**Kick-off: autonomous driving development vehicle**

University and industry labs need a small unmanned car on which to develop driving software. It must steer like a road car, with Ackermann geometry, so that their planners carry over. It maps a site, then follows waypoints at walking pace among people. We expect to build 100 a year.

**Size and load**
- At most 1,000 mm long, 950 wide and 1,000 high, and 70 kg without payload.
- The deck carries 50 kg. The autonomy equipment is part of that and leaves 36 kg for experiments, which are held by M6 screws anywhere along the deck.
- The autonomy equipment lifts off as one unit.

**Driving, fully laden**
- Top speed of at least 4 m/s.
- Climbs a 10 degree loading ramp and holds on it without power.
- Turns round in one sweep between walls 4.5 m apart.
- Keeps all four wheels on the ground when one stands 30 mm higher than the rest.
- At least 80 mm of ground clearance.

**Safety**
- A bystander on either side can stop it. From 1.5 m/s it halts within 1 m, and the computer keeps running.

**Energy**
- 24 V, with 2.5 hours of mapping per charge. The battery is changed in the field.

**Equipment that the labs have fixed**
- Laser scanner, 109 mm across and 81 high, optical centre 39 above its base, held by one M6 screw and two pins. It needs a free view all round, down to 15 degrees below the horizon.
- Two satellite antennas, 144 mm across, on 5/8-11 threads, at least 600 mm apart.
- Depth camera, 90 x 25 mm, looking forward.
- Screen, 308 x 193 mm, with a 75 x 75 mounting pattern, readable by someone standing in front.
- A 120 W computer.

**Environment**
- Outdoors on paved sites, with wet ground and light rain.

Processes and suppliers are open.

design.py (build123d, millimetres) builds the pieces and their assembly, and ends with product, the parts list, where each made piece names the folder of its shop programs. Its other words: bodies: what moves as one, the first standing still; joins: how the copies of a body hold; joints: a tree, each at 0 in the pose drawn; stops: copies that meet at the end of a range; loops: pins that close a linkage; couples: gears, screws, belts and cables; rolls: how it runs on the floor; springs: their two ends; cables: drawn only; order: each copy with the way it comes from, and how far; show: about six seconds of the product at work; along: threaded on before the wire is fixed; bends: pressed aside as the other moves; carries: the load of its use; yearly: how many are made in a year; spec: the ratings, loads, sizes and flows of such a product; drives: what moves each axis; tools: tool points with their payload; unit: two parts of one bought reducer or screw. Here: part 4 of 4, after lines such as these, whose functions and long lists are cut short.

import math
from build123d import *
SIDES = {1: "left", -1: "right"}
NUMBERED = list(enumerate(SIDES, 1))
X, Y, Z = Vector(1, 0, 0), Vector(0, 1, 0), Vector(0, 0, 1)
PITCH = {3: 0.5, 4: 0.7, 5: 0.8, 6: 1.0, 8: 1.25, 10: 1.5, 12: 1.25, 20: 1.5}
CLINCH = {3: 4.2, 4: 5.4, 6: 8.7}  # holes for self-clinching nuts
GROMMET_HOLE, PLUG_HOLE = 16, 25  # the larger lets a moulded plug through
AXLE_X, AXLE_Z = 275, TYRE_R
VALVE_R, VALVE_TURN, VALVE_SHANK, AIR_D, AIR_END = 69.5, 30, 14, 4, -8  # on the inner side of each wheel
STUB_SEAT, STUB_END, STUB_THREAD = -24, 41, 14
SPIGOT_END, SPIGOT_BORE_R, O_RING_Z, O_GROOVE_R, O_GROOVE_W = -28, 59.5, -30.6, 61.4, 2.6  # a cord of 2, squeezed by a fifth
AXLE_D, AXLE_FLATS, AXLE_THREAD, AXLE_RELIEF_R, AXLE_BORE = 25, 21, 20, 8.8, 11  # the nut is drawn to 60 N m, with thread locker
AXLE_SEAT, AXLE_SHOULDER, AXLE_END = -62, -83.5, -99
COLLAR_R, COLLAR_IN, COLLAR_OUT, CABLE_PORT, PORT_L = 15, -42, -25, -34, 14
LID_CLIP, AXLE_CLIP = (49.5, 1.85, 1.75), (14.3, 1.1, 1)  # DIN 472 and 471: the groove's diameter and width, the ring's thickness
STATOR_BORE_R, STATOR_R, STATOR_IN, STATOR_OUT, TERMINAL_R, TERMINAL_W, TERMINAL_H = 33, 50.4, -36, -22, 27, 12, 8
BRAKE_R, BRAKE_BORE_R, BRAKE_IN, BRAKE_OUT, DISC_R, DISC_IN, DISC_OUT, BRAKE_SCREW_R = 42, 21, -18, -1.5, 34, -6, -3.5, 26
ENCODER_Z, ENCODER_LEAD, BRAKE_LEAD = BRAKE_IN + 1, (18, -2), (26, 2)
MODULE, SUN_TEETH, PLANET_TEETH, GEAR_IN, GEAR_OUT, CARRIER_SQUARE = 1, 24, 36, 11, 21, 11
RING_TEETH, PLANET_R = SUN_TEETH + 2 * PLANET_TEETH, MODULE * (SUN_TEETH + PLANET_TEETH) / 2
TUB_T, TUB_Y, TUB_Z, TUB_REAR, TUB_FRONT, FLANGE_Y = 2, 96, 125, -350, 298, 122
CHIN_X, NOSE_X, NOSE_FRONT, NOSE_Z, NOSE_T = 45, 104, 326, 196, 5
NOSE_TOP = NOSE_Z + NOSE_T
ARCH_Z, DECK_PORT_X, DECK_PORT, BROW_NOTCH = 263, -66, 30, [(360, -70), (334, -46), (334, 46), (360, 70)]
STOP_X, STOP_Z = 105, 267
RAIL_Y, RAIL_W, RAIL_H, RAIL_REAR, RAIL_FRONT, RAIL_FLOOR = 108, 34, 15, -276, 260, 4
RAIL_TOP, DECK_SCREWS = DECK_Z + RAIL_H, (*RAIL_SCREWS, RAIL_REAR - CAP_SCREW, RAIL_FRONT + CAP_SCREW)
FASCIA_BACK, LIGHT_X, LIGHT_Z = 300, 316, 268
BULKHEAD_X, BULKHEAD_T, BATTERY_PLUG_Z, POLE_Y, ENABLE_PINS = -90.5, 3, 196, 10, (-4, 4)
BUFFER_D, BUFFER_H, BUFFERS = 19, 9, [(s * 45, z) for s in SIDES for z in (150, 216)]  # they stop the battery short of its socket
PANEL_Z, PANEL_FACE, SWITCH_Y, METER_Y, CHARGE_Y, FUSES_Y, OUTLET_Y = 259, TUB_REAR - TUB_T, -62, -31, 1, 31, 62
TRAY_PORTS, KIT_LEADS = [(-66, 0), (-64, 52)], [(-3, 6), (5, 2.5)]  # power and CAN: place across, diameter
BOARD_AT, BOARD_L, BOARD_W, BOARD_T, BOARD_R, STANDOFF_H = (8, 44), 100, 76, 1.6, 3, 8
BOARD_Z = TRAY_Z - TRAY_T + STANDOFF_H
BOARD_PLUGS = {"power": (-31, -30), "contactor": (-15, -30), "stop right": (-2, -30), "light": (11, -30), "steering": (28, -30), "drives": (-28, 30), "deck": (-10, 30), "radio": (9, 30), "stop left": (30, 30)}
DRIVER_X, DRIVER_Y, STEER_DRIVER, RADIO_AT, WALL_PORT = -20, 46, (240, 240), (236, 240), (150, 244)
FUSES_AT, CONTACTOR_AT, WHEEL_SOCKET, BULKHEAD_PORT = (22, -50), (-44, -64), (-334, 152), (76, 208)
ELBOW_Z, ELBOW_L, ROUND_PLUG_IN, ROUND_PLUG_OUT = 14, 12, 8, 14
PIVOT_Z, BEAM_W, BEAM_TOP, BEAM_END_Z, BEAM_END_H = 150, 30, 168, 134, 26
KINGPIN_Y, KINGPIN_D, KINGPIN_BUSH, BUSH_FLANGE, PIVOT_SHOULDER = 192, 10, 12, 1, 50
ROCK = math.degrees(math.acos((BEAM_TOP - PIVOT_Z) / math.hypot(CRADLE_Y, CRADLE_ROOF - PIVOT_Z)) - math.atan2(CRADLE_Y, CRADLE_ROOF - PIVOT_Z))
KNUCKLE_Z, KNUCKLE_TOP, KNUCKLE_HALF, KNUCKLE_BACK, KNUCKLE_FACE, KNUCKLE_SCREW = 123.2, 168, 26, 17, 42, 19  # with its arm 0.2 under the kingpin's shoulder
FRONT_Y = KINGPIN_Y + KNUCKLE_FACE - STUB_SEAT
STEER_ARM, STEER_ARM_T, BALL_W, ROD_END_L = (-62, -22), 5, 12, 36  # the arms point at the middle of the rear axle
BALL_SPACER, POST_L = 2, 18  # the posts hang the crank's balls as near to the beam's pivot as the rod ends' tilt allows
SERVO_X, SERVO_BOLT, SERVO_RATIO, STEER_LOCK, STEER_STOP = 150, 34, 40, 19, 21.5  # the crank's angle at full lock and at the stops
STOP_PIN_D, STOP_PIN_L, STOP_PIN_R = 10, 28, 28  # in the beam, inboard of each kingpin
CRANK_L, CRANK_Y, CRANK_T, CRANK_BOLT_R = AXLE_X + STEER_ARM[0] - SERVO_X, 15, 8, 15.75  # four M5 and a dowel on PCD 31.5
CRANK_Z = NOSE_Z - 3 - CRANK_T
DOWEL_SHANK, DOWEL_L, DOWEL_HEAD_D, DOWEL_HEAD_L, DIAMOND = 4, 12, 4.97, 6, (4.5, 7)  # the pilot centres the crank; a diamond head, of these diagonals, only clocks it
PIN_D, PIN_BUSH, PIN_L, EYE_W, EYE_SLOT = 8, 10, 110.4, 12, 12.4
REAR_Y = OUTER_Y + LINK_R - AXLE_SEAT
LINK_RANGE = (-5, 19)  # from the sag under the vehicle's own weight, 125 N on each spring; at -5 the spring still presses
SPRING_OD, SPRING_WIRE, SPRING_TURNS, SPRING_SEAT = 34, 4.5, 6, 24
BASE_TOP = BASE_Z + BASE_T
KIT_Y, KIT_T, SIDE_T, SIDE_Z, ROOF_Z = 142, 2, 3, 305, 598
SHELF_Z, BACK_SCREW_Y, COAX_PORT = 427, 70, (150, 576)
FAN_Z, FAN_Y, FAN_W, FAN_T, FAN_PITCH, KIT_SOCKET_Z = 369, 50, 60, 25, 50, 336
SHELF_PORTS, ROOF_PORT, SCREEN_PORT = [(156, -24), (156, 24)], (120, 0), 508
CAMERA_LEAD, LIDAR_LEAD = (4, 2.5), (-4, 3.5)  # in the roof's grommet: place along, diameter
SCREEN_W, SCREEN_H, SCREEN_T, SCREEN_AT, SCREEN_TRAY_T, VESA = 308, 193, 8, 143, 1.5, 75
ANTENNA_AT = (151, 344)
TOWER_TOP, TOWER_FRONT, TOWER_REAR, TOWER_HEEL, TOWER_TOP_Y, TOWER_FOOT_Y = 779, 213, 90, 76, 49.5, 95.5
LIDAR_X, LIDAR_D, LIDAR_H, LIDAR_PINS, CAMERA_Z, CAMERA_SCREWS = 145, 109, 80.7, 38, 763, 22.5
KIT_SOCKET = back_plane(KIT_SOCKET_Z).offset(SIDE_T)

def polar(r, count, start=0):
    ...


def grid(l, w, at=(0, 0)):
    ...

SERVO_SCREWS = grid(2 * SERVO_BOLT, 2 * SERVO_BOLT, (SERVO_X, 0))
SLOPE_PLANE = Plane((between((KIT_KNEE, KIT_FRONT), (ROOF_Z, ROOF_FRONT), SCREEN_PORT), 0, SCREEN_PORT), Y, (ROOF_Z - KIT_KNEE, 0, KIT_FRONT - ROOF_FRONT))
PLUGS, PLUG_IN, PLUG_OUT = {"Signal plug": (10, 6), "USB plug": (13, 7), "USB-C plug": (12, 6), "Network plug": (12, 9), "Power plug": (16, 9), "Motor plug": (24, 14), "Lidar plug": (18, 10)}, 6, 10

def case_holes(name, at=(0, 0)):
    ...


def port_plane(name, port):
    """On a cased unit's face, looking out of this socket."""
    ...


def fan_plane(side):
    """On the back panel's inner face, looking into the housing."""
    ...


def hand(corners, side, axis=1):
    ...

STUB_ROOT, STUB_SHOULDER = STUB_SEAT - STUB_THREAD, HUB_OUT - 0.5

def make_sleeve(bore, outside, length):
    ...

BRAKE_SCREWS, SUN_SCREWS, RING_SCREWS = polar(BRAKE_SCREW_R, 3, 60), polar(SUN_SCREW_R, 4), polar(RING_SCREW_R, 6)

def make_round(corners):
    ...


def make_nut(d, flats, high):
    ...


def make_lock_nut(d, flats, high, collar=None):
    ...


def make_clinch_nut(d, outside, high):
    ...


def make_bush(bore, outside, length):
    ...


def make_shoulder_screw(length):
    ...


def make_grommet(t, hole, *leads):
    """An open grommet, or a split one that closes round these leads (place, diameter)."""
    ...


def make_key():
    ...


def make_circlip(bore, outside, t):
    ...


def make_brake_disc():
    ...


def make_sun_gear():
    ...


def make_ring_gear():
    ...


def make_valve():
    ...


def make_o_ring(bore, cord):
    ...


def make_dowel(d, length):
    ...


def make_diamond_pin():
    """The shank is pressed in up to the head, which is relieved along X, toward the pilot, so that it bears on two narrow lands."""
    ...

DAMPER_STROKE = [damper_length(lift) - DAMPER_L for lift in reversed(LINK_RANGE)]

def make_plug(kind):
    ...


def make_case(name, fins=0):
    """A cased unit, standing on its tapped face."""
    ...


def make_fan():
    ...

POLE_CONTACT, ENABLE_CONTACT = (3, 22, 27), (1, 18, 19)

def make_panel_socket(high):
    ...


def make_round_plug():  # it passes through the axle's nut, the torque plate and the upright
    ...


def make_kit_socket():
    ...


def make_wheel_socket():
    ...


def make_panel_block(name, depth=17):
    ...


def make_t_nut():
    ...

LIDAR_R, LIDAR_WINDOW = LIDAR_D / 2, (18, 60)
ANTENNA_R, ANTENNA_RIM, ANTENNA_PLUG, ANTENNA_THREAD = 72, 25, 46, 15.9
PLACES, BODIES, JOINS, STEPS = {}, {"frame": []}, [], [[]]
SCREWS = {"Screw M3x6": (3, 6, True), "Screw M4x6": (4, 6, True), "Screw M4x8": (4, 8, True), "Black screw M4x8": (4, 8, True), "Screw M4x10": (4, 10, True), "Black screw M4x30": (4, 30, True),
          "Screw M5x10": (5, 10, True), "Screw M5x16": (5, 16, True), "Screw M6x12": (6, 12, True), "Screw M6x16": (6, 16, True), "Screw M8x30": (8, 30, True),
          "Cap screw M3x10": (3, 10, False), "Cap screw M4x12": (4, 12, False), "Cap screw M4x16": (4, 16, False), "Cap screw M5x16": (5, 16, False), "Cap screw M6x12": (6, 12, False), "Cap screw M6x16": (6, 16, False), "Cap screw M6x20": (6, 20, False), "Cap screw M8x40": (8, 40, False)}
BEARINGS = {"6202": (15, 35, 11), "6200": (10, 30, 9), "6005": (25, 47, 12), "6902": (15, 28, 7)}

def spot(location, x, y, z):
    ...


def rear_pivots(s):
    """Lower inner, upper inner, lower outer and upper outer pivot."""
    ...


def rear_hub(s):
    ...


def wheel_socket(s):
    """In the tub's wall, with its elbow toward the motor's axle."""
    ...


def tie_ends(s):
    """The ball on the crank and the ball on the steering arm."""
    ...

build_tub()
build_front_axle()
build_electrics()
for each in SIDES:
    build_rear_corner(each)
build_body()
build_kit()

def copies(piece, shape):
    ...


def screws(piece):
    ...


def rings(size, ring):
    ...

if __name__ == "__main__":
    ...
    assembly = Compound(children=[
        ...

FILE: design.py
        *copies("Brake disc", make_brake_disc()),  # Brake disc
        *copies("Axle circlip", make_circlip(AXLE_CLIP[0], 18.6, AXLE_CLIP[2])),  # Axle circlip
        *copies("Lid circlip", make_circlip(41.5, LID_CLIP[0], LID_CLIP[2])),  # Lid circlip
        *copies("T-nut", make_t_nut()),  # T-nut
        *copies("Sun gear", make_sun_gear()),  # Sun gear
        *copies("Ring gear", make_ring_gear()),  # Ring gear
        *copies("Stator key", make_key()),  # Stator key
        *copies("Stop pin", make_dowel(STOP_PIN_D, STOP_PIN_L)),  # Stop pin
        *copies("Ball spacer", make_sleeve(8.2, 11, BALL_SPACER)),  # Ball spacer
        *copies("Dowel 5x12", make_diamond_pin()),  # Dowel 5x12
        *copies("Lid seal", make_o_ring(2 * O_GROOVE_R - 0.4, 2)),  # Lid seal
        *copies("Tyre valve", make_valve()),  # Tyre valve
        *copies("Battery buffer", make_round([(0, 0), (BUFFER_D / 2, 0), (BUFFER_D / 2, -BUFFER_H), (0, -BUFFER_H)])),  # Battery buffer
        *copies("Encoder head", make_sleeve(27.2, 41, 1.5)),  # Encoder head
        *copies("Encoder ring", make_sleeve(28, 35, 2)),  # Encoder ring
        *copies("Shaft seal", make_sleeve(2 * COLLAR_R, 47.04, 4)),  # Shaft seal
        *copies("Steering motor", make_round([(4.05, 236), (38, 236), (38, 274, 2), (0, 274), (0, 268), (26, 268), (26, 240), (4.05, 240)])),  # Steering motor
        *copies("Steering rotor", make_round([(0, 219), (4, 219), (4, 240.1), (25.5, 240.1), (25.5, 267.9), (0, 267.9)])),  # Steering rotor
        *copies("Tie rod", make_round([(0, 0), (4, 0), (4, -110), (0, -110)])),  # Tie rod
        *copies("Pivot bush", make_bush(PIN_D, PIN_BUSH, 8)),  # Pivot bush
        *copies("Shoulder screw", make_shoulder_screw(PIVOT_SHOULDER)),  # Shoulder screw
        *copies("Stop button nut", make_nut(22, 27, 5)),  # Stop button nut
        *copies("Kit socket", make_kit_socket()),  # Kit socket
        *copies("Kit plug", make_round_plug()),  # Kit plug
        *copies("Wheel socket", make_wheel_socket()),  # Wheel socket
        *copies("Wheel plug", make_round_plug()),  # Wheel plug
        *copies("Signal plug", make_plug("Signal plug")),  # Signal plug
        *copies("USB plug", make_plug("USB plug")),  # USB plug
        *copies("USB-C plug", make_plug("USB-C plug")),  # USB-C plug
        *copies("Network plug", make_plug("Network plug")),  # Network plug
        *copies("Power plug", make_plug("Power plug")),  # Power plug
        *copies("Motor plug", make_plug("Motor plug")),  # Motor plug
        *copies("Lidar plug", make_plug("Lidar plug")),  # Lidar plug
        *copies("Fan", make_fan()),  # Fan
        *copies("Shelf post", make_nut(4, 7, SHELF_Z - BASE_TOP)),  # Shelf post
        *copies("Charge socket", make_panel_socket(5)),  # Charge socket
        *copies("Outlet", make_panel_socket(5)),  # Outlet
        *copies("Socket nut", make_nut(16, 19, 3)),  # Socket nut
        *copies("Main switch", make_panel_block("Main switch")),  # Main switch
        *copies("Voltmeter", make_panel_block("Voltmeter")),  # Voltmeter
        *copies("Fuse box", make_panel_block("Fuse box")),  # Fuse box
        *copies("Lidar window", make_sleeve(LIDAR_D - 6, LIDAR_D - 1, LIDAR_WINDOW[1] - LIDAR_WINDOW[0])),  # Lidar window
        *copies("Lidar cap", make_round([(LIDAR_R - 3, LIDAR_WINDOW[1]), (LIDAR_R, LIDAR_WINDOW[1]), (LIDAR_R, LIDAR_H, 2.5), (0, LIDAR_H), (0, LIDAR_H - 3), (LIDAR_R - 3, LIDAR_H - 3)])),  # Lidar cap
        *copies("Antenna screw", make_round([(0, -19), (ANTENNA_THREAD / 2, -19), (ANTENNA_THREAD / 2, 0), (12, 0), (12, 2), (9, 4), (0, 4)])),  # Antenna screw
        *copies("Clinch nut M3", make_clinch_nut(3, 6.3, 1.5)),  # Clinch nut M3
        *copies("Clinch nut M4", make_clinch_nut(4, 7.9, 2)),  # Clinch nut M4
        *copies("Clinch nut M6", make_clinch_nut(6, 11, 4)),  # Clinch nut M6
        *copies("Tapping screw", make_round([(0, -16), (0.4, -16), (2.1, -12.6), (2.1, 0), (4, 0), (4, 2), (2.6, 3.5), (0, 3.5)])),  # Tapping screw
        *copies("Standoff", make_sleeve(3, CLINCH[3], STANDOFF_H)),  # Standoff
        *copies("Pin washer", make_sleeve(5.3, 15, 1.2)),  # Pin washer
        *copies("Washer M10", make_sleeve(10.5, 20, 2)),  # Washer M10
        *copies("Lock nut M8", make_lock_nut(8, 13, 6.8)),  # Lock nut M8
        *copies("Lock nut M10", make_lock_nut(10, 16, 8.4)),  # Lock nut M10
        *copies("Jam nut", make_nut(8, 13, 4)),  # Jam nut
        *copies("Axle nut", make_nut(AXLE_THREAD, 30, 10)),  # Axle nut
        *copies("Washer M20", make_sleeve(21, 37, 3)),  # Washer M20
        *copies("Lock nut M4", make_lock_nut(4, 7, 3.2, 1.8)),  # Lock nut M4
        *copies("Kingpin bush", make_bush(KINGPIN_D, KINGPIN_BUSH, 12)),  # Kingpin bush
        *copies("Grommet 2", make_grommet(2, PLUG_HOLE)),  # Grommet 2
        *copies("Grommet 3", make_grommet(3, PLUG_HOLE)),  # Grommet 3
        *copies("Wall grommet", make_grommet(TUB_T, GROMMET_HOLE, (0, 2.5))),  # Wall grommet
        *copies("Antenna grommet", make_grommet(SIDE_T, GROMMET_HOLE, (0, 2.8))),  # Antenna grommet
        *copies("Roof grommet", make_grommet(KIT_T, PLUG_HOLE, CAMERA_LEAD, LIDAR_LEAD)),  # Roof grommet
        *copies("Screen grommet", make_grommet(KIT_T, PLUG_HOLE, (0, 4))),  # Screen grommet
        *copies("Wheel driver", make_case("Wheel driver", 8)),  # Wheel driver
        *copies("Steering driver", make_case("Steering driver", 6)),  # Steering driver
        *copies("Radio receiver", make_case("Radio receiver")),  # Radio receiver
        *copies("Fuse block", make_case("Fuse block")),  # Fuse block
        *copies("Contactor", make_case("Contactor")),  # Contactor
        *copies("Computer", make_case("Computer", 18)),  # Computer
        *copies("Converter", make_case("Converter", 8)),  # Converter
        *copies("Lidar box", make_case("Lidar box")),  # Lidar box
        *copies("Satellite receiver", make_case("Satellite receiver")),  # Satellite receiver
        *copies("Router", make_case("Router")),  # Router
        *copies("CAN adapter", make_case("CAN adapter")),  # CAN adapter
        *screws("Screw M3x6"),  # Screw M3x6
        *screws("Screw M4x6"),  # Screw M4x6
        *screws("Screw M4x8"),  # Screw M4x8
        *screws("Black screw M4x8"),  # Black screw M4x8
        *screws("Screw M4x10"),  # Screw M4x10
        *screws("Black screw M4x30"),  # Black screw M4x30
        *screws("Screw M5x10"),  # Screw M5x10
        *screws("Screw M5x16"),  # Screw M5x16
        *screws("Screw M6x12"),  # Screw M6x12
        *screws("Screw M6x16"),  # Screw M6x16
        *screws("Screw M8x30"),  # Screw M8x30
        *screws("Cap screw M3x10"),  # Cap screw M3x10
        *screws("Cap screw M4x12"),  # Cap screw M4x12
        *screws("Cap screw M4x16"),  # Cap screw M4x16
        *screws("Cap screw M5x16"),  # Cap screw M5x16
        *screws("Cap screw M6x12"),  # Cap screw M6x12
        *screws("Cap screw M6x16"),  # Cap screw M6x16
        *screws("Cap screw M6x20"),  # Cap screw M6x20
        *screws("Cap screw M8x40"),  # Cap screw M8x40
        *rings("6202", "inner"),  # Bearing 6202 inner
        *rings("6202", "outer"),  # Bearing 6202 outer
        *rings("6200", "inner"),  # Bearing 6200 inner
        *rings("6200", "outer"),  # Bearing 6200 outer
        *rings("6005", "inner"),  # Bearing 6005 inner
        *rings("6005", "outer"),  # Bearing 6005 outer
        *rings("6902", "inner"),  # Bearing 6902 inner
        *rings("6902", "outer"),  # Bearing 6902 outer
    ])

def lead(d, *corners, last="frame", moving=0):
    """A cable along these corners, bent to a good three diameters; its final points (moving) ride on the body named last."""
    line = [Vector(c) for c in corners]
    ways = [(b - a).normalized() for a, b in zip(line, line[1:])]
    points = [(line[0], ways[0])]
    for corner, before, after in zip(line[1:], ways, ways[1:]):
        reach = 3.3 * d * math.tan(math.radians(before.get_angle(after) / 2))
        points += [(corner - before * reach, before), (corner + after * reach, after)]
    points.append((line[-1], ways[-1]))
    return {"d": d, "finish": "black rubber", "through": [[last if k >= len(points) - moving else "frame", [*p], [*way]] for k, (p, way) in enumerate(points)]}


def plug(name, rise):
    """A plug on the controller board, and the point so high above the floor where its cable turns."""
    x, y = (a + b for a, b in zip(BOARD_AT, BOARD_PLUGS[name]))
    return (x, y, BOARD_Z + BOARD_T), (x, y, rise)


def socket(name, port, run=0, copy=1):
    """Where a lead leaves a cased unit's plug or the top of its stud, and the point so far beyond where it turns."""
    plane = Plane(PLACES[name][copy - 1] * port_plane(name, port).location)
    return [plane.from_local_coords((0, 0, PLUG_OUT + out)) for out in (0, run)[:1 + bool(run)]]


def into(*words):
    return socket(*words)[::-1]


def stud(name, port):
    """Where a lead's ring lug is screwed on."""
    return socket(name, port)[0] - Z * PLUG_OUT / 2


def wheel_leads(k, s):
    """From the driver to the socket in the wall, from its plug into the axle, and the cores that part there."""
    hub, upright, parting = rear_hub(s), f"{SIDES[s]} upright", CABLE_PORT - 12
    y, z = s * BULKHEAD_PORT[0], BULKHEAD_PORT[1]
    [port], start = socket("Wheel driver", "motor", 0, k), spot(wheel_socket(s), ELBOW_L + ROUND_PLUG_OUT, 0, ELBOW_Z)
    phases = [(3.2, [(0, v, parting), (0, v, CABLE_PORT), (TERMINAL_R, v, CABLE_PORT)]) for v in (-3.3, 0, 3.3)]
    signals = [(2, [(-3, v, parting), (-3, v, CABLE_PORT + 3.2), (u, v, CABLE_PORT + 3.2), (u, v, end)]) for (u, v), end in ((ENCODER_LEAD, ENCODER_Z), (BRAKE_LEAD, BRAKE_IN))]
    return [lead(9, port, (port.X, port.Y, z), (-70, y, z), (-130, y, z), (-290, y, WHEEL_SOCKET[1]), (WHEEL_SOCKET[0] + 8, y, WHEEL_SOCKET[1])),
            lead(9, start, (-AXLE_X, start.Y, AXLE_Z), spot(hub, 0, 0, parting), last=upright, moving=2),
            *[lead(d, *[spot(hub, *p) for p in points], last=upright, moving=2 * len(points)) for d, points in phases + signals]]


def behind_panel(y, up=0):
    return PANEL_FACE + 17, y, PANEL_Z + up


def at_kit_socket(across, up, out):
    return KIT_SOCKET.from_local_coords((across, -up, out))


# Supply rails; each returns to the negative bus of the fuse block. A lead holds both poles unless they are named singly.
#   24 V, 120 A peak from the battery to the fuse block (16 mm2). The main switch closes the two enable contacts of the battery's protection circuit.
#   24 V through the contactor and fuses of 40, 40 and 15 A to both wheel drivers (4 mm2; 17 A rated, 45 A for 10 s) and the steering driver (10 A peak).
#   24 V, 30 A fuse, to the fuse box in the rear panel, which holds all fuses that a user can blow:
#     5 A to the voltmeter and the controller board, which makes 5 V (radio receiver, CAN) and 3.3 V, and switches the light bar and the contactor's coil;
#     15 A to the rear outlet and the kit's socket; in the kit 24 V (two fans), 19 V, 10 A (computer) and 12 V, 5 A (lidar box, router, satellite receiver);
#     15 A from the charge socket, 29.4 V, 10 A.
# Each hub motor, with its encoder and brake, hangs on a wheel driver by one cable (3 x 4 mm2, 2 x 0.5 and 6 x 0.14); 0.62 N m/A at the wheel gives 25 N m at 43 A.
# The steering motor and its encoder hang on the steering driver; all three drivers take commands over CAN. A TVS array guards each of the board's three CAN sockets.
# Both stop buttons lie in series with the contactor's coil and with a stop line to the wheel drivers. That line enables their bridges and feeds both brakes
# (0.6 A each): a stop, a flat battery or the main switch lets the springs close them, with 24 N m at each wheel.
# Camera and CAN adapter are fed over USB.
# Cable ties, lugs, the plugs on board, screen and camera, and the potting in the motor axles are not drawn
CABLES = [
    *[lead(7, (-64, s * POLE_Y, BATTERY_PLUG_Z + 3), (-64, s * POLE_Y, 210), (-66, 4 * s, 226), (-66, 4 * s, 269), end) for s, end in ((-1, stud("Contactor", "in")), (1, stud("Fuse block", "minus")))],  # battery, plus and minus
    lead(7, stud("Contactor", "in") + X * 4, stud("Fuse block", "plus")),
    lead(7, stud("Contactor", "out"), stud("Fuse block", "switched")),
    lead(2.5, behind_panel(SWITCH_Y), (-310, SWITCH_Y, PANEL_Z), (-280, SWITCH_Y, 278), (-130, 48, 278), (-66, 48, 278), (-66, 48, 218), (-52, 0, 218), (-52, 0, BATTERY_PLUG_Z), (-61, 0, BATTERY_PLUG_Z)),  # main switch
    *[lead(1.2, (-61, 0, BATTERY_PLUG_Z), (BULKHEAD_X + BULKHEAD_T + ENABLE_CONTACT[2], 0, BATTERY_PLUG_Z + up)) for up in ENABLE_PINS],  # its two cores, to the enable contacts
    *[lead(8, *socket("Fuse block", side, 27), (87, s * DRIVER_Y, 198), *into("Wheel driver", "power", 15, k)) for (k, s), side in zip(NUMBERED, SIDES.values())],
    lead(6, *socket("Fuse block", "steering", 55), *into("Steering driver", "power", 20)),
    lead(6, *socket("Steering driver", "motor", 56), (188, 0, STEER_DRIVER[1])),  # steering motor and encoder
    *[each for k, s in NUMBERED for each in wheel_leads(k, s)],
    lead(7, *socket("Fuse block", "rear", 120), (-280, FUSES_Y - 9, PANEL_Z - 4), behind_panel(FUSES_Y - 9, -4)),
    *[lead(5, (PANEL_FACE + 12, y + way * 8, PANEL_Z), (PANEL_FACE + 12, FUSES_Y - way * 15, PANEL_Z)) for y, way in ((CHARGE_Y, 1), (OUTLET_Y, -1))],
    lead(2.5, behind_panel(METER_Y, 4), (-318, METER_Y, PANEL_Z + 4), (-318, FUSES_Y - 10, PANEL_Z + 4), behind_panel(FUSES_Y - 10, 4)),
    lead(2.5, *plug("power", 268), (-130, FUSES_Y + 10, 268), (-290, FUSES_Y + 10, PANEL_Z), behind_panel(FUSES_Y + 10)),
    lead(2, *plug("contactor", 260), (-7, -8, 260), (-22, -14, 245), *into("Contactor", "coil", 18)),
    *[lead(2.5, *plug(f"stop {side}", 272), (100, s * 56, 272), (WALL_PORT[0], s * 56, 272), (WALL_PORT[0], s * 66, WALL_PORT[1]), *hand([(WALL_PORT[0], 112, WALL_PORT[1]), (230, 112, WALL_PORT[1]), (230, 132, WALL_PORT[1]), (135, 132, WALL_PORT[1]), (STOP_X + 9, 123, WALL_PORT[1])], s))
      for s, side in SIDES.items()],  # with a loop, so that the cover can be lifted
    lead(2.5, *plug("light", 280), (100, 0, 280), (270, 0, 280), (295, 0, LIGHT_Z), (LIGHT_X, 0, LIGHT_Z)),
    lead(2.5, *plug("steering", 266), (100, -42, 266), (125, -80, 266), *into("Steering driver", "bus", 20)),
    lead(4, *plug("drives", 268), (-61, 58, 268), *into("Wheel driver", "bus left", 0, 1)),  # CAN and the stop line
    lead(4, *socket("Wheel driver", "bus right", 14, 1), *into("Wheel driver", "bus left", 14, 2)),
    lead(2.5, *plug("radio", 278), (120, 76, 278), *into("Radio receiver", "bus", 20)),
    *[lead(d, *start, (DECK_PORT_X, y, 304), at_kit_socket(y, 0, 70), at_kit_socket(0.7 * y, 0, ELBOW_L + ROUND_PLUG_OUT))
      for (y, d), start in zip(KIT_LEADS, ([behind_panel(FUSES_Y, 3), (-290, FUSES_Y, PANEL_Z + 3), (-130, KIT_LEADS[0][0], 263), (DECK_PORT_X, KIT_LEADS[0][0], 263)], [*plug("deck", 274), (DECK_PORT_X, KIT_LEADS[1][0], 274)]))],  # power and CAN to the kit's plug
    *[lead(4.5, at_kit_socket(3 * s, 0, -18), at_kit_socket(3 * s, 0, -36), (84, 12 * s, 374), *into("Converter", "in", 20, k)) for k, s in NUMBERED],
    *[lead(2, at_kit_socket(3 * s, 4.5, -18), at_kit_socket(3 * s, 4.5, -29), fan_plane(s).from_local_coords((-s * FAN_W / 2, 0, 20))) for s in SIDES],
    lead(2.5, at_kit_socket(0, -4.5, -18), at_kit_socket(0, -4.5, -60), (150, 24, 395), (150, 24, 441), *into("CAN adapter", "bus", 14)),
    lead(4.5, *socket("Converter", "out", 0, 1), *into("Computer", "power")),  # 19 V
    lead(2.5, *socket("Converter", "out", 9, 2), (168, -62, 365), (152, -27, 400), (152, -27, 443), *into("Lidar box", "power", 12)),  # 12 V
    *[lead(2.5, *socket(a, p), *into(b, q)) for a, p, b, q in (("Lidar box", "router", "Router", "power"), ("Lidar box", "network", "Router", "lidar"), ("Lidar box", "receiver", "Satellite receiver", "power"))],
    lead(2.5, *socket("Computer", "network", 15.5), (160, -24, 443), *into("Router", "computer", 12)),
    lead(2.5, *socket("Computer", "adapter", 14), (161.5, 24, 441), *into("CAN adapter", "computer", 10)),
    lead(2.5, *socket("Computer", "receiver", 19.5), (156, 29, 445), *into("Satellite receiver", "computer", 12)),
    lead(CAMERA_LEAD[1], (TOWER_FRONT, 0, CAMERA_Z), (170, 0, CAMERA_Z), *[(ROOF_PORT[0] + CAMERA_LEAD[0], 0, z) for z in (650, 545)], (156, 18, 480), *into("Computer", "camera", 19.5)),
    lead(LIDAR_LEAD[1], (LIDAR_X - LIDAR_R - 14, 0, TOWER_TOP + 10), (62, 0, TOWER_TOP + 10), (62, 0, 762), *[(ROOF_PORT[0] + LIDAR_LEAD[0], 0, z) for z in (720, 570)], *into("Lidar box", "lidar", 35)),
    lead(4, SLOPE_PLANE.origin + SLOPE_PLANE.z_dir * 32, SLOPE_PLANE.origin - SLOPE_PLANE.z_dir * 25, *into("Computer", "screen", 49)),
    *[lead(2.8, *hand([(ANTENNA_AT[0], ANTENNA_AT[1] - ANTENNA_PLUG, 642), (ANTENNA_AT[0], ANTENNA_AT[1] - ANTENNA_PLUG, 626), (COAX_PORT[0], 185, 598), (COAX_PORT[0], 162, COAX_PORT[1]), (COAX_PORT[0], 100, COAX_PORT[1])], s), *into("Satellite receiver", side, 25)) for s, side in SIDES.items()],
]


def made(piece, material, finish, **more):
    return {piece: {"folder": piece.lower().replace(" ", "_"), "material": material, "finish": finish, **more}}


def bought(name, material, grams, finish=None, **more):
    return {"bought": name, "material": material, "grams": grams, "finish": finish or material, **more}


def thread(d, start, end, male=False, pitch=None):
    return {"male": male, "d": d, "pitch": pitch or PITCH[d], "from": [*start], "to": [*end]}


def cased(piece, name, grams, finish="black paint"):
    return {piece: bought(name, "aluminium", grams, finish, threads=[thread(4, (*p, 0), (*p, 9)) for p in case_holes(piece)])}


def hinge(name, on, moves, at, axis, **more):
    return {"name": name, "type": "hinge", "on": on, "moves": moves, "at": [*at], "axis": [*axis], **more}


def corner_joints(s):
    side = SIDES[s]
    low_in, top_in, low_out, _ = rear_pivots(s)
    front, rear = (AXLE_X, s * FRONT_Y, AXLE_Z), (-AXLE_X, s * REAR_Y, AXLE_Z)
    return [
        hinge(f"{side} kingpin", "beam", f"{side} knuckle", (AXLE_X, s * KINGPIN_Y, PIVOT_Z), Z),
        hinge(f"{side} front wheel", f"{side} knuckle", f"{side} front wheel", front, Y),
        {"name": f"{side} tie rod", "type": "ball", "on": "crank", "moves": f"{side} tie rod", "at": [*tie_ends(s)[0]], "axis": [*Z]},
        hinge(f"{side} suspension", "frame", f"{side} lower arm", low_in, s * X, range=[*LINK_RANGE], holds_by="load"),  # the coil spring carries it against the wheel's load
        hinge(f"{side} upright", f"{side} lower arm", f"{side} upright", low_out, s * X),
        hinge(f"{side} upper arm", "frame", f"{side} upper arm", top_in, s * X),
        hinge(f"{side} damper", "frame", f"{side} damper", top_in, s * X),
        {"name": f"{side} damper stroke", "type": "slide", "on": f"{side} damper", "moves": f"{side} damper rod", "at": [*(top_in + low_out) / 2], "axis": [*(low_out - top_in).normalized()], "range": DAMPER_STROKE},
        hinge(f"{side} rear wheel", f"{side} upright", f"{side} rear wheel", rear, Y),
        hinge(f"{side} rotor", f"{side} upright", f"{side} rotor", rear, Y),
        *[hinge(f"{side} planet {k}", f"{side} upright", f"{side} planet {k}", spot(rear_hub(s), *p, GEAR_IN), Y) for k, p in enumerate(polar(PLANET_R, 3), 1)],
    ]


def corner_loops(s):
    side = SIDES[s]
    _, _, low_out, top_out = rear_pivots(s)
    return [
        {"between": [f"{side} tie rod", f"{side} knuckle"], "type": "ball", "at": [*tie_ends(s)[1]], "axis": [*Z]},
        {"between": [f"{side} upper arm", f"{side} upright"], "at": [*top_out], "axis": [*X]},
        {"between": [f"{side} damper rod", f"{side} upright"], "at": [*low_out], "axis": [*X]},
    ]


def corner_couples(k, s):
    """The carrier stands still: the ring turns the planets, and these the sun, four times as fast as the wheel."""
    side, planets = SIDES[s], [f"Planet gear-{3 * k - 3 + n}" for n in (1, 2, 3)]
    return [*[{"follows": f"{side} planet {n}", "drive": f"{side} rear wheel", "ratio": RING_TEETH / PLANET_TEETH, "between": [planet, f"Ring gear-{k}"], "unit": True} for n, planet in enumerate(planets, 1)],
            {"follows": f"{side} rotor", "drive": f"{side} planet 1", "ratio": -PLANET_TEETH / SUN_TEETH, "between": [f"Sun gear-{k}", planets[0]], "unit": True}]


def corner_spring(k, s):
    _, top, low, _ = rear_pivots(s)
    seat = (low - top).normalized() * SPRING_SEAT
    return {"copy": f"Coil spring-{k}", "from": [f"{SIDES[s]} damper", [*top + seat]], "to": [f"{SIDES[s]} damper rod", [*low - seat]]}


STEEL, SHEET_ALLOY, ALLOY = "mild steel S235", "aluminium 5052-H32", "aluminium 6061-T6"
BLACK, WHITE, GREY, SILVER, RED = "#262626 paint", "#f0f0f0 paint", "#c9c9c9 paint", "#dadada paint", "#d2434a paint"
HUB_MOTOR, HUB_GEAR = "frameless brushless outrunner motor 24 V 350 W, 0.155 N m/A", "planetary gearbox component set 4:1 with flanged sun, module 1, teeth 24, 36 and 96"
BRAKE = "spring-applied brake 6 N m, 84 x 16.5, released by 24 V 15 W"
SERVO, DAMPER = "brushless servo motor 24 V 100 W with planetary gearbox 40:1 and absolute encoder", "coil-over damper 106 between eyes, stroke 20, with bump rubber and a spring of 26 N/mm, free length 58.7"
ENCODER, ROD_END, LIDAR = "magnetic ring encoder 5 V, 1024 counts", "rod end M8 female, ISO 12240-4 series K", "16-channel spinning lidar with its motor, 12 V 9 W"
SOCKET = "blind-mating battery socket, two floating poles of 120 A and two enable contacts"
CAMERA, SCREEN, ANTENNA = "stereo depth camera, USB 5 V 2 W", "14 inch USB-C monitor 5 V 8 W", "satellite antenna with TNC socket"

product = {
    "name": "Ackermann research vehicle with autonomy kit",
    "yearly": 100,
    "pieces": {
        **made("Tub", STEEL, GREY), **made("Ledge", STEEL, GREY), **made("Nose floor", STEEL, GREY, threads=[thread(5, (*p, NOSE_TOP), (*p, NOSE_Z)) for p in SERVO_SCREWS]), **made("Bulkhead", STEEL, GREY), **made("Battery guide", STEEL, GREY),
        **made("Doubler", STEEL, GREY), **made("Rear frame", STEEL, GREY), **made("Tray rail", STEEL, GREY),
        **made("Rear panel", STEEL, BLACK), **made("Hatch", STEEL, BLACK), **made("Hatch pad", "foam", "black rubber"), **made("Electronics tray", STEEL, "zinc steel"), **made("Top cover", STEEL, WHITE),
        **made("Rail", "aluminium 6063-T6", "aluminium"), **made("Rail cap", "PA12", "black plastic"), **made("Fascia", "PA12", "#262626 plastic"), **made("Grille", "PA12", "#b4b4b4 plastic"),
        **made("Bumper", STEEL, "#3a3a3a paint"), **made("Lower guard", STEEL, "#3a3a3a paint"), **made("Controller board", "FR4", "green plastic"),
        **made("Axle cradle", ALLOY, BLACK), **made("Front beam", ALLOY, BLACK), **made("Steering arm", STEEL, BLACK), **made("Steering crank", STEEL, "zinc steel"),
        **made("Ball post", "stainless steel 303", "stainless steel"), **made("Thrust pad", "acetal (POM)", "black plastic"), **made("Stator carrier", ALLOY, "aluminium"), **made("Rotor bell", ALLOY, "aluminium"),
        **made("Knuckle", "steel C45", BLACK, threads=[thread(12, (0, KNUCKLE_FACE, AXLE_Z), (0, KNUCKLE_FACE - STUB_THREAD - 2, AXLE_Z))]),
        **made("Stub axle", "alloy steel 42CrMo4", "zinc steel", threads=[thread(12, (0, 0, STUB_ROOT), (0, 0, STUB_SEAT - 3), True), thread(10, (0, 0, STUB_END), (0, 0, STUB_SHOULDER + 3), True)]),
        **made("Hub spacer", ALLOY, "aluminium"), **made("Front rim", ALLOY, BLACK), **made("Front wheel cover", "PA12", "#262626 plastic"), **made("Rear wheel cover", "PA12", "#262626 plastic"), **made("Triangle insert", "acrylic", "#c8242b plastic"),
        **made("Suspension mount", ALLOY, BLACK), **made("Upright", ALLOY, BLACK), **made("Wishbone", ALLOY, BLACK), **made("Pivot pin", "stainless steel 303", "stainless steel"), **made("Torque plate", "structural steel S355", "zinc steel"),
        **made("Motor axle", "alloy steel 42CrMo4", "zinc steel", threads=[thread(AXLE_THREAD, (0, 0, AXLE_END), (0, 0, AXLE_SHOULDER - 3), True)]),
        **made("Axle spacer", "stainless steel 303", "stainless steel"), **made("Motor shell", ALLOY, BLACK), **made("Motor lid", ALLOY, BLACK),
        **made("Kit foot", SHEET_ALLOY, "aluminium"), **made("Kit base", SHEET_ALLOY, GREY), **made("Housing", SHEET_ALLOY, SILVER), **made("Shelf", SHEET_ALLOY, "aluminium"), **made("Back panel", SHEET_ALLOY, RED),
        **made("Left side panel", SHEET_ALLOY, BLACK), **made("Right side panel", SHEET_ALLOY, BLACK), **made("Left wing", SHEET_ALLOY, SILVER), **made("Right wing", SHEET_ALLOY, SILVER),
        **made("Tower", SHEET_ALLOY, RED), **made("Camera bracket", SHEET_ALLOY, RED), **made("Guard tube", STEEL, BLACK), **made("Tube foot", STEEL, BLACK), **made("Screen tray", SHEET_ALLOY, "#3a3a3a paint"),
        "Tyre": bought("tubeless road tyre 270 x 80 on 152", "rubber", 1050, "black rubber"),
        "Hub stator": bought(HUB_MOTOR, "copper", 520), "Hub rotor": bought(HUB_MOTOR, "steel", 180),
        "Sun gear": bought(HUB_GEAR, "steel", 75), "Planet gear": bought(HUB_GEAR, "steel", 72), "Planet carrier": bought(HUB_GEAR, "steel", 250), "Ring gear": bought(HUB_GEAR, "steel", 370),
        "Brake body": bought(BRAKE, "steel", 460, threads=[thread(4, (*p, BRAKE_IN), (*p, BRAKE_IN + 8)) for p in BRAKE_SCREWS]), "Brake disc": bought(BRAKE, "phenolic laminate", 12, "black plastic"),
        "Encoder head": bought(ENCODER, "FR4", 3, "green plastic"), "Encoder ring": bought(ENCODER, "steel", 5),
        "Shaft seal": bought("lip seal 30 x 47 x 4", "rubber NBR", 8, "black rubber"),
        "Carrier shim": bought("shim ring DIN 988 10 x 16 x 0.5", "steel", 0.5),
        "Axle circlip": bought("circlip DIN 471 15 x 1", "spring steel", 0.7, "blackened steel", flexible=True), "Lid circlip": bought("circlip DIN 472 47 x 1.75", "spring steel", 7, "blackened steel", flexible=True),
        "Steering gearbox": bought(SERVO, "aluminium", 420), "Steering motor": bought(SERVO, "aluminium", 480, "black paint"), "Steering rotor": bought(SERVO, "steel", 180),
        "Steering output": bought(SERVO, "steel", 320, threads=[thread(5, (*p, CRANK_Z + CRANK_T), (*p, CRANK_Z + CRANK_T + 10)) for p in polar(CRANK_BOLT_R, 4, 45)]),
        "Rod end": bought(ROD_END, "steel", 36, "blackened steel", threads=[thread(8, (ROD_END_L, 0, 0), (19, 0, 0))]), "Rod end ball": bought(ROD_END, "steel", 10), "Tie rod": {"bought": "ROD M8x110"},
        "Ball spacer": bought("rod end spacer 8 x 11 x 2", "stainless steel 303", 0.7, "stainless steel"), "Stop pin": {"bought": f"ISO2338 {STOP_PIN_D}x{STOP_PIN_L}"},
        "Damper body": bought(DAMPER, "aluminium", 70), "Damper rod": bought(DAMPER, "steel", 60), "Coil spring": bought(DAMPER, "spring steel", 70, "#b3181e paint"), "Bump rubber": bought(DAMPER, "rubber NR", 3, "black rubber"),
        "Pivot bush": bought("flanged plain bush 8 x 10 x 8", "acetal (POM)", 0.5, "black plastic"), "Kingpin bush": bought("flanged plain bush 10 x 12 x 12", "sintered bronze", 4, "bronze"),
        "Shoulder screw": bought("shoulder screw ISO 7379 10 x 50, M8", "steel", 45, "zinc steel", threads=[thread(8, (0, 0, -PIVOT_SHOULDER), (0, 0, -PIVOT_SHOULDER - 13), True)]),
        "Battery": bought("lithium battery 24 V 30 Ah, 120 A peak, with protection circuit and thermistor", "ABS", 5600, "black plastic"), "Battery socket": bought(SOCKET, "PA6", 22, "black plastic"), "Battery contact": bought(SOCKET, "brass", 11), "Enable contact": bought(SOCKET, "brass", 1),
        **cased("Wheel driver", "brushless motor driver 24 V, 20 A rated and 50 A peak, with CAN, stop input, brake output and a speed limit under password", 320), **cased("Steering driver", "brushless servo driver 24 V 10 A with CAN", 150), **cased("Radio receiver", "2.4 GHz radio receiver 5 V", 20),
        **cased("Fuse block", "fuse block 150 A with negative bus and fuses of 40, 40, 30 and 15 A", 130), **cased("Contactor", "contactor 120 A, coil 24 V 2 W", 140),
        "Stop button": bought("latching emergency stop button 22 mm, normally closed", "PA6", 45, "#d2343a plastic", threads=[thread(22, (0, 0, 0), (0, 0, -12), True, 1.5)]),
        "Stop button nut": bought("panel nut M22 x 1.5", "PA6", 3, "black plastic", threads=[thread(22, (0, 0, 0), (0, 0, 5), pitch=1.5)]),
        **{piece: bought(name, "brass", 25, "chrome", threads=[thread(16, (0, 0, 0), (0, 0, -12), True, 1)]) for piece, name in (
            ("Kit socket", "sealed push-pull socket M16, 24 V 15 A and CAN"), ("Wheel socket", "sealed angled push-pull socket M16, three poles of 50 A peak and eight signal poles"), ("Charge socket", "circular charge socket M16 with cap, 10 A"), ("Outlet", "circular socket M16 with cap, 24 V 15 A"))},
        "Kit plug": bought("sealed keyed push-pull plug, 24 V 15 A and CAN", "PA6", 8, "black plastic"), "Wheel plug": bought("sealed keyed push-pull plug, three poles of 50 A peak and eight signal poles", "PA6", 10, "black plastic"),
        **{piece: bought(name, "PA6", grams, "black plastic") for piece, name, grams in (("Signal plug", "keyed 4-pole plug 5 A", 1), ("USB plug", "USB-A plug", 3), ("USB-C plug", "USB-C plug 3 A with DisplayPort", 3), ("Network plug", "RJ45 plug", 2), ("Power plug", "keyed 2-pole plug 60 A", 5), ("Motor plug", "keyed plug, three poles of 60 A and eight signal poles", 10), ("Lidar plug", "keyed 10-pole plug 2 A", 4))},
        "Fan": bought("axial fan 60 x 60 x 25, 24 V 2 W, 40 m3/h", "PBT-GF30", 60, "black plastic"), "Shelf post": bought("hexagon spacer M4 x 115, tapped at both ends", "aluminium", 12, threads=[thread(4, (0, 0, z), (0, 0, z + 10)) for z in (0, SHELF_Z - BASE_TOP - 10)]),
        "Fuse box": bought("snap-in panel fuse box with cap and mini blade fuses of 15, 15 and 5 A", "PA6", 14, "black plastic"),
        "Socket nut": bought("panel nut M16 x 1", "brass", 2.5, "chrome", threads=[thread(16, (0, 0, 0), (0, 0, 3), pitch=1)]),
        "Main switch": bought("snap-in rocker switch 24 V 6 A", "PA6", 5, "black plastic"), "Voltmeter": bought("snap-in panel voltmeter 24 V", "ABS", 12, "black plastic"), "Light bar": bought("LED light bar 24 V 3 W", "PC", 20, "white plastic"),
        **{f"Grommet {t}": bought(f"rubber grommet 21 x 25 for {t} mm sheet", "rubber EPDM", 2, "black rubber") for t in (2, 3)},
        **{f"{where} grommet": bought(f"split sealing grommet {size}", "rubber EPDM", grams, "black rubber") for where, size, grams in (("Wall", "16 for a lead of 2.5", 1.5), ("Antenna", "16 for a lead of 2.8", 1.5), ("Roof", "25 for leads of 2.5 and 3.5", 4), ("Screen", "25 for a lead of 4", 4))},
        "Deck grommet": bought("split membrane grommet 30 x 30", "rubber EPDM", 4, "black rubber"),
        "T-nut": bought("T-nut M6, slot 8", "steel", 10, "zinc steel", threads=[thread(6, (0, 0, RAIL_H - 0.5), (0, 0, 7))]),
        **cased("Computer", "compact computer 19 V 120 W with its fan and a USB-C display socket of 3 A", 1900), **cased("Converter", "DC converter 24 V to 19 V 10 A or 12 V 5 A, adjustable", 290, "aluminium"), **cased("Lidar box", "lidar interface box 12 V", 130),
        **cased("Satellite receiver", "dual-antenna satellite receiver 12 V 3 W", 260), **cased("Router", "router 12 V 10 W", 250), **cased("CAN adapter", "USB-to-CAN adapter 5 V", 90),
        "Lidar base": bought(LIDAR, "aluminium", 330, "#c4c4c4 paint", threads=[thread(6, (0, 0, 0), (0, 0, 12))]), "Lidar window": bought(LIDAR, "PC", 50, "#17486e plastic"), "Lidar cap": bought(LIDAR, "aluminium", 130, "#c4c4c4 paint"), "Lidar rotor": bought(LIDAR, "aluminium", 360, "black paint"),
        "Camera": bought(CAMERA, "aluminium", 68, threads=[thread(3, (s * CAMERA_SCREWS, 0, 0), (s * CAMERA_SCREWS, 0, 6)) for s in SIDES]), "Camera glass": bought(CAMERA, "glass", 4, "black plastic"),
        "Screen": bought(SCREEN, "aluminium", 520, "#303030 paint", threads=[thread(4, (*p, 0), (*p, 5.5)) for p in grid(VESA, VESA)]), "Display": bought(SCREEN, "glass", 130, "white plastic"),
        "Antenna base": bought(ANTENNA, "aluminium", 280, "#9a9a9a paint", threads=[thread(ANTENNA_THREAD, (0, 0, 0), (0, 0, 19), pitch=2.31)]), "Antenna dome": bought(ANTENNA, "ASA", 100, "#e4e4e4 plastic"),
        "Antenna screw": bought("low-head screw 5/8-11 x 3/4", "stainless steel 304", 28, "stainless steel", threads=[thread(ANTENNA_THREAD, (0, 0, 0), (0, 0, -19), True, 2.31)]),
        **{piece: {"bought": f"{'ISO7380' if button else 'ISO4762'} M{d}x{l}", "finish": "blackened steel" if piece.startswith("Black") or piece == "Cap screw M3x10" else "zinc steel"} for piece, (d, l, button) in SCREWS.items()},
        **{f"Bearing {size} {ring}": {"bought": f"BEARING {size}"} for size in BEARINGS for ring in ("inner", "outer")},
        **{f"Clinch nut M{d}": {"bought": f"CLINCH M{d}"} for d in CLINCH},
        "Tapping screw": {"bought": "TAPPING 4.2x16"}, "Standoff": {"bought": f"STANDOFF M3x{STANDOFF_H}"}, "Pin washer": bought("washer ISO 7093 M5", "stainless steel 304", 1.5, "stainless steel"), "Washer M10": {"bought": "ISO7089 M10"},
        "Lock nut M8": {"bought": "ISO7040 M8"}, "Lock nut M10": {"bought": "ISO7040 M10"}, "Jam nut": {"bought": "ISO4035 M8"}, "Axle nut": {"bought": "ISO4035 M20x1.5"},
        "Lock nut M4": {"bought": "ISO10511 M4"}, "Washer M20": {"bought": "ISO7089 M20"}, "Dowel 5x12": bought(f"stepped diamond locating pin {DOWEL_L} long, hardened and ground, shank {DOWEL_SHANK} m6, head {DOWEL_HEAD_D} x {DOWEL_HEAD_L}", "steel", 1.3), "Battery buffer": {"bought": f"FOOT {BUFFER_D}x{BUFFER_H}"},
        "Stator key": bought("parallel key DIN 6885 A 5 x 5 x 10", "steel", 1.8), "Lid seal": bought("O-ring 120 x 2, drawn stretched into its groove", "rubber NBR", 1.5, "black rubber"),
        "Tyre valve": bought("screw-in Schrader valve M8 with cap and sealed thread", "brass", 11, "blackened steel", threads=[thread(8, (0, 0, 0), (0, 0, -VALVE_SHANK), True)]),
    },
    "bodies": BODIES,
    "joins": JOINS,
    "joints": [
        hinge("beam rock", "frame", "beam", (AXLE_X, 0, PIVOT_Z), X, range=[-ROCK, ROCK], holds_by="load"),
        hinge("steer", "frame", "crank", (SERVO_X, 0, NOSE_TOP), -Z, range=[-STEER_STOP, STEER_STOP]),
        hinge("steering rotor", "frame", "steering rotor", (SERVO_X, 0, 236), -Z),
        hinge("lidar", "frame", "lidar rotor", (LIDAR_X, 0, TOWER_TOP + 40), Z),
        *[joint for s in SIDES for joint in corner_joints(s)],
    ],
    "loops": [*corner_loops(1), *corner_loops(-1)],
    "stops": [*[{"joint": "beam rock", "at": s * ROCK, "between": ["Front beam-1", "Axle cradle-1"]} for s in SIDES],
              *[{"joint": "steer", "at": s * STEER_STOP, "between": [f"Steering arm-{k}", f"Stop pin-{k}"]} for k, s in NUMBERED],
              *[{"joint": f"{SIDES[s]} suspension", "at": end, "between": [f"{piece}-{k}", f"Damper body-{k}"]} for k, s in NUMBERED for piece, end in zip(("Damper rod", "Bump rubber"), LINK_RANGE)]],
    "bends": [[f"Bump rubber-{k}", f"Damper body-{k}"] for k, _ in NUMBERED],
    "couples": [{"follows": "steering rotor", "drive": "steer", "ratio": SERVO_RATIO, "between": ["Steering rotor-1", "Steering output-1"], "unit": True}, *[couple for k, s in NUMBERED for couple in corner_couples(k, s)]],
    "springs": [corner_spring(k, s) for k, s in NUMBERED],
    "drives": [{"joint": "steer", "by": ["Steering motor-1", "Steering rotor-1"], "rated": 11, "peak": 25, "speed": 90},
               {"joint": "lidar", "by": ["Lidar base-1", "Lidar rotor-1"], "rated": 0.02, "peak": 0.05, "speed": 7200},
               *[{"joint": f"{SIDES[s]} rear wheel", "by": [f"Hub stator-{k}", f"Hub rotor-{k}"], "rated": 10, "peak": 25, "speed": 2000, "brake": True} for k, s in NUMBERED]],
    "rolls": {"along": [1, 0, 0], "wheels": [[f"{SIDES[s]} {end} wheel", f"Tyre-{k + first}"] for end, first in (("front", 0), ("rear", 2)) for k, s in NUMBERED]},
    "tools": [{"on": "Rail-1", "at": [-130, 0, RAIL_TOP], "payload_kg": 36}],  # 50 kg on the rails, less the kit
    "carries": [{"on": ["Rail-1", "Rail-2"], "newtons": 360}],
    "cables": CABLES,
    "order": STEPS[0],
    "show": [
        {"move": {"roll": 400, "beam rock": 0, "lidar": 720}, "seconds": 1.4},
        {"move": {"steer": STEER_LOCK, "beam rock": 0, "roll": 600, "lidar": 1260}, "seconds": 1},
        {"move": {"steer": -STEER_LOCK, "beam rock": 0, "roll": 800, "lidar": 1980}, "seconds": 1.4},
        {"move": {"steer": 0, "beam rock": 0, "left suspension": 16, "roll": 950, "lidar": 2520}, "seconds": 0.9},
        {"move": {"left suspension": 0, "right suspension": 16, "roll": 1100, "lidar": 3060}, "seconds": 0.9},
        {"move": {"right suspension": 0, "roll": 1200, "lidar": 3600}, "seconds": 0.8},
    ],
    # A 42 kg chassis; the kit's 14 kg is an estimate. The watts are those at full power, the hours those at the mean draw of 290 W
    "spec": {"size": [868, 832, 860], "grams": 56000, "volts": 24, "watts": 950, "run_hours": 2.5},
}
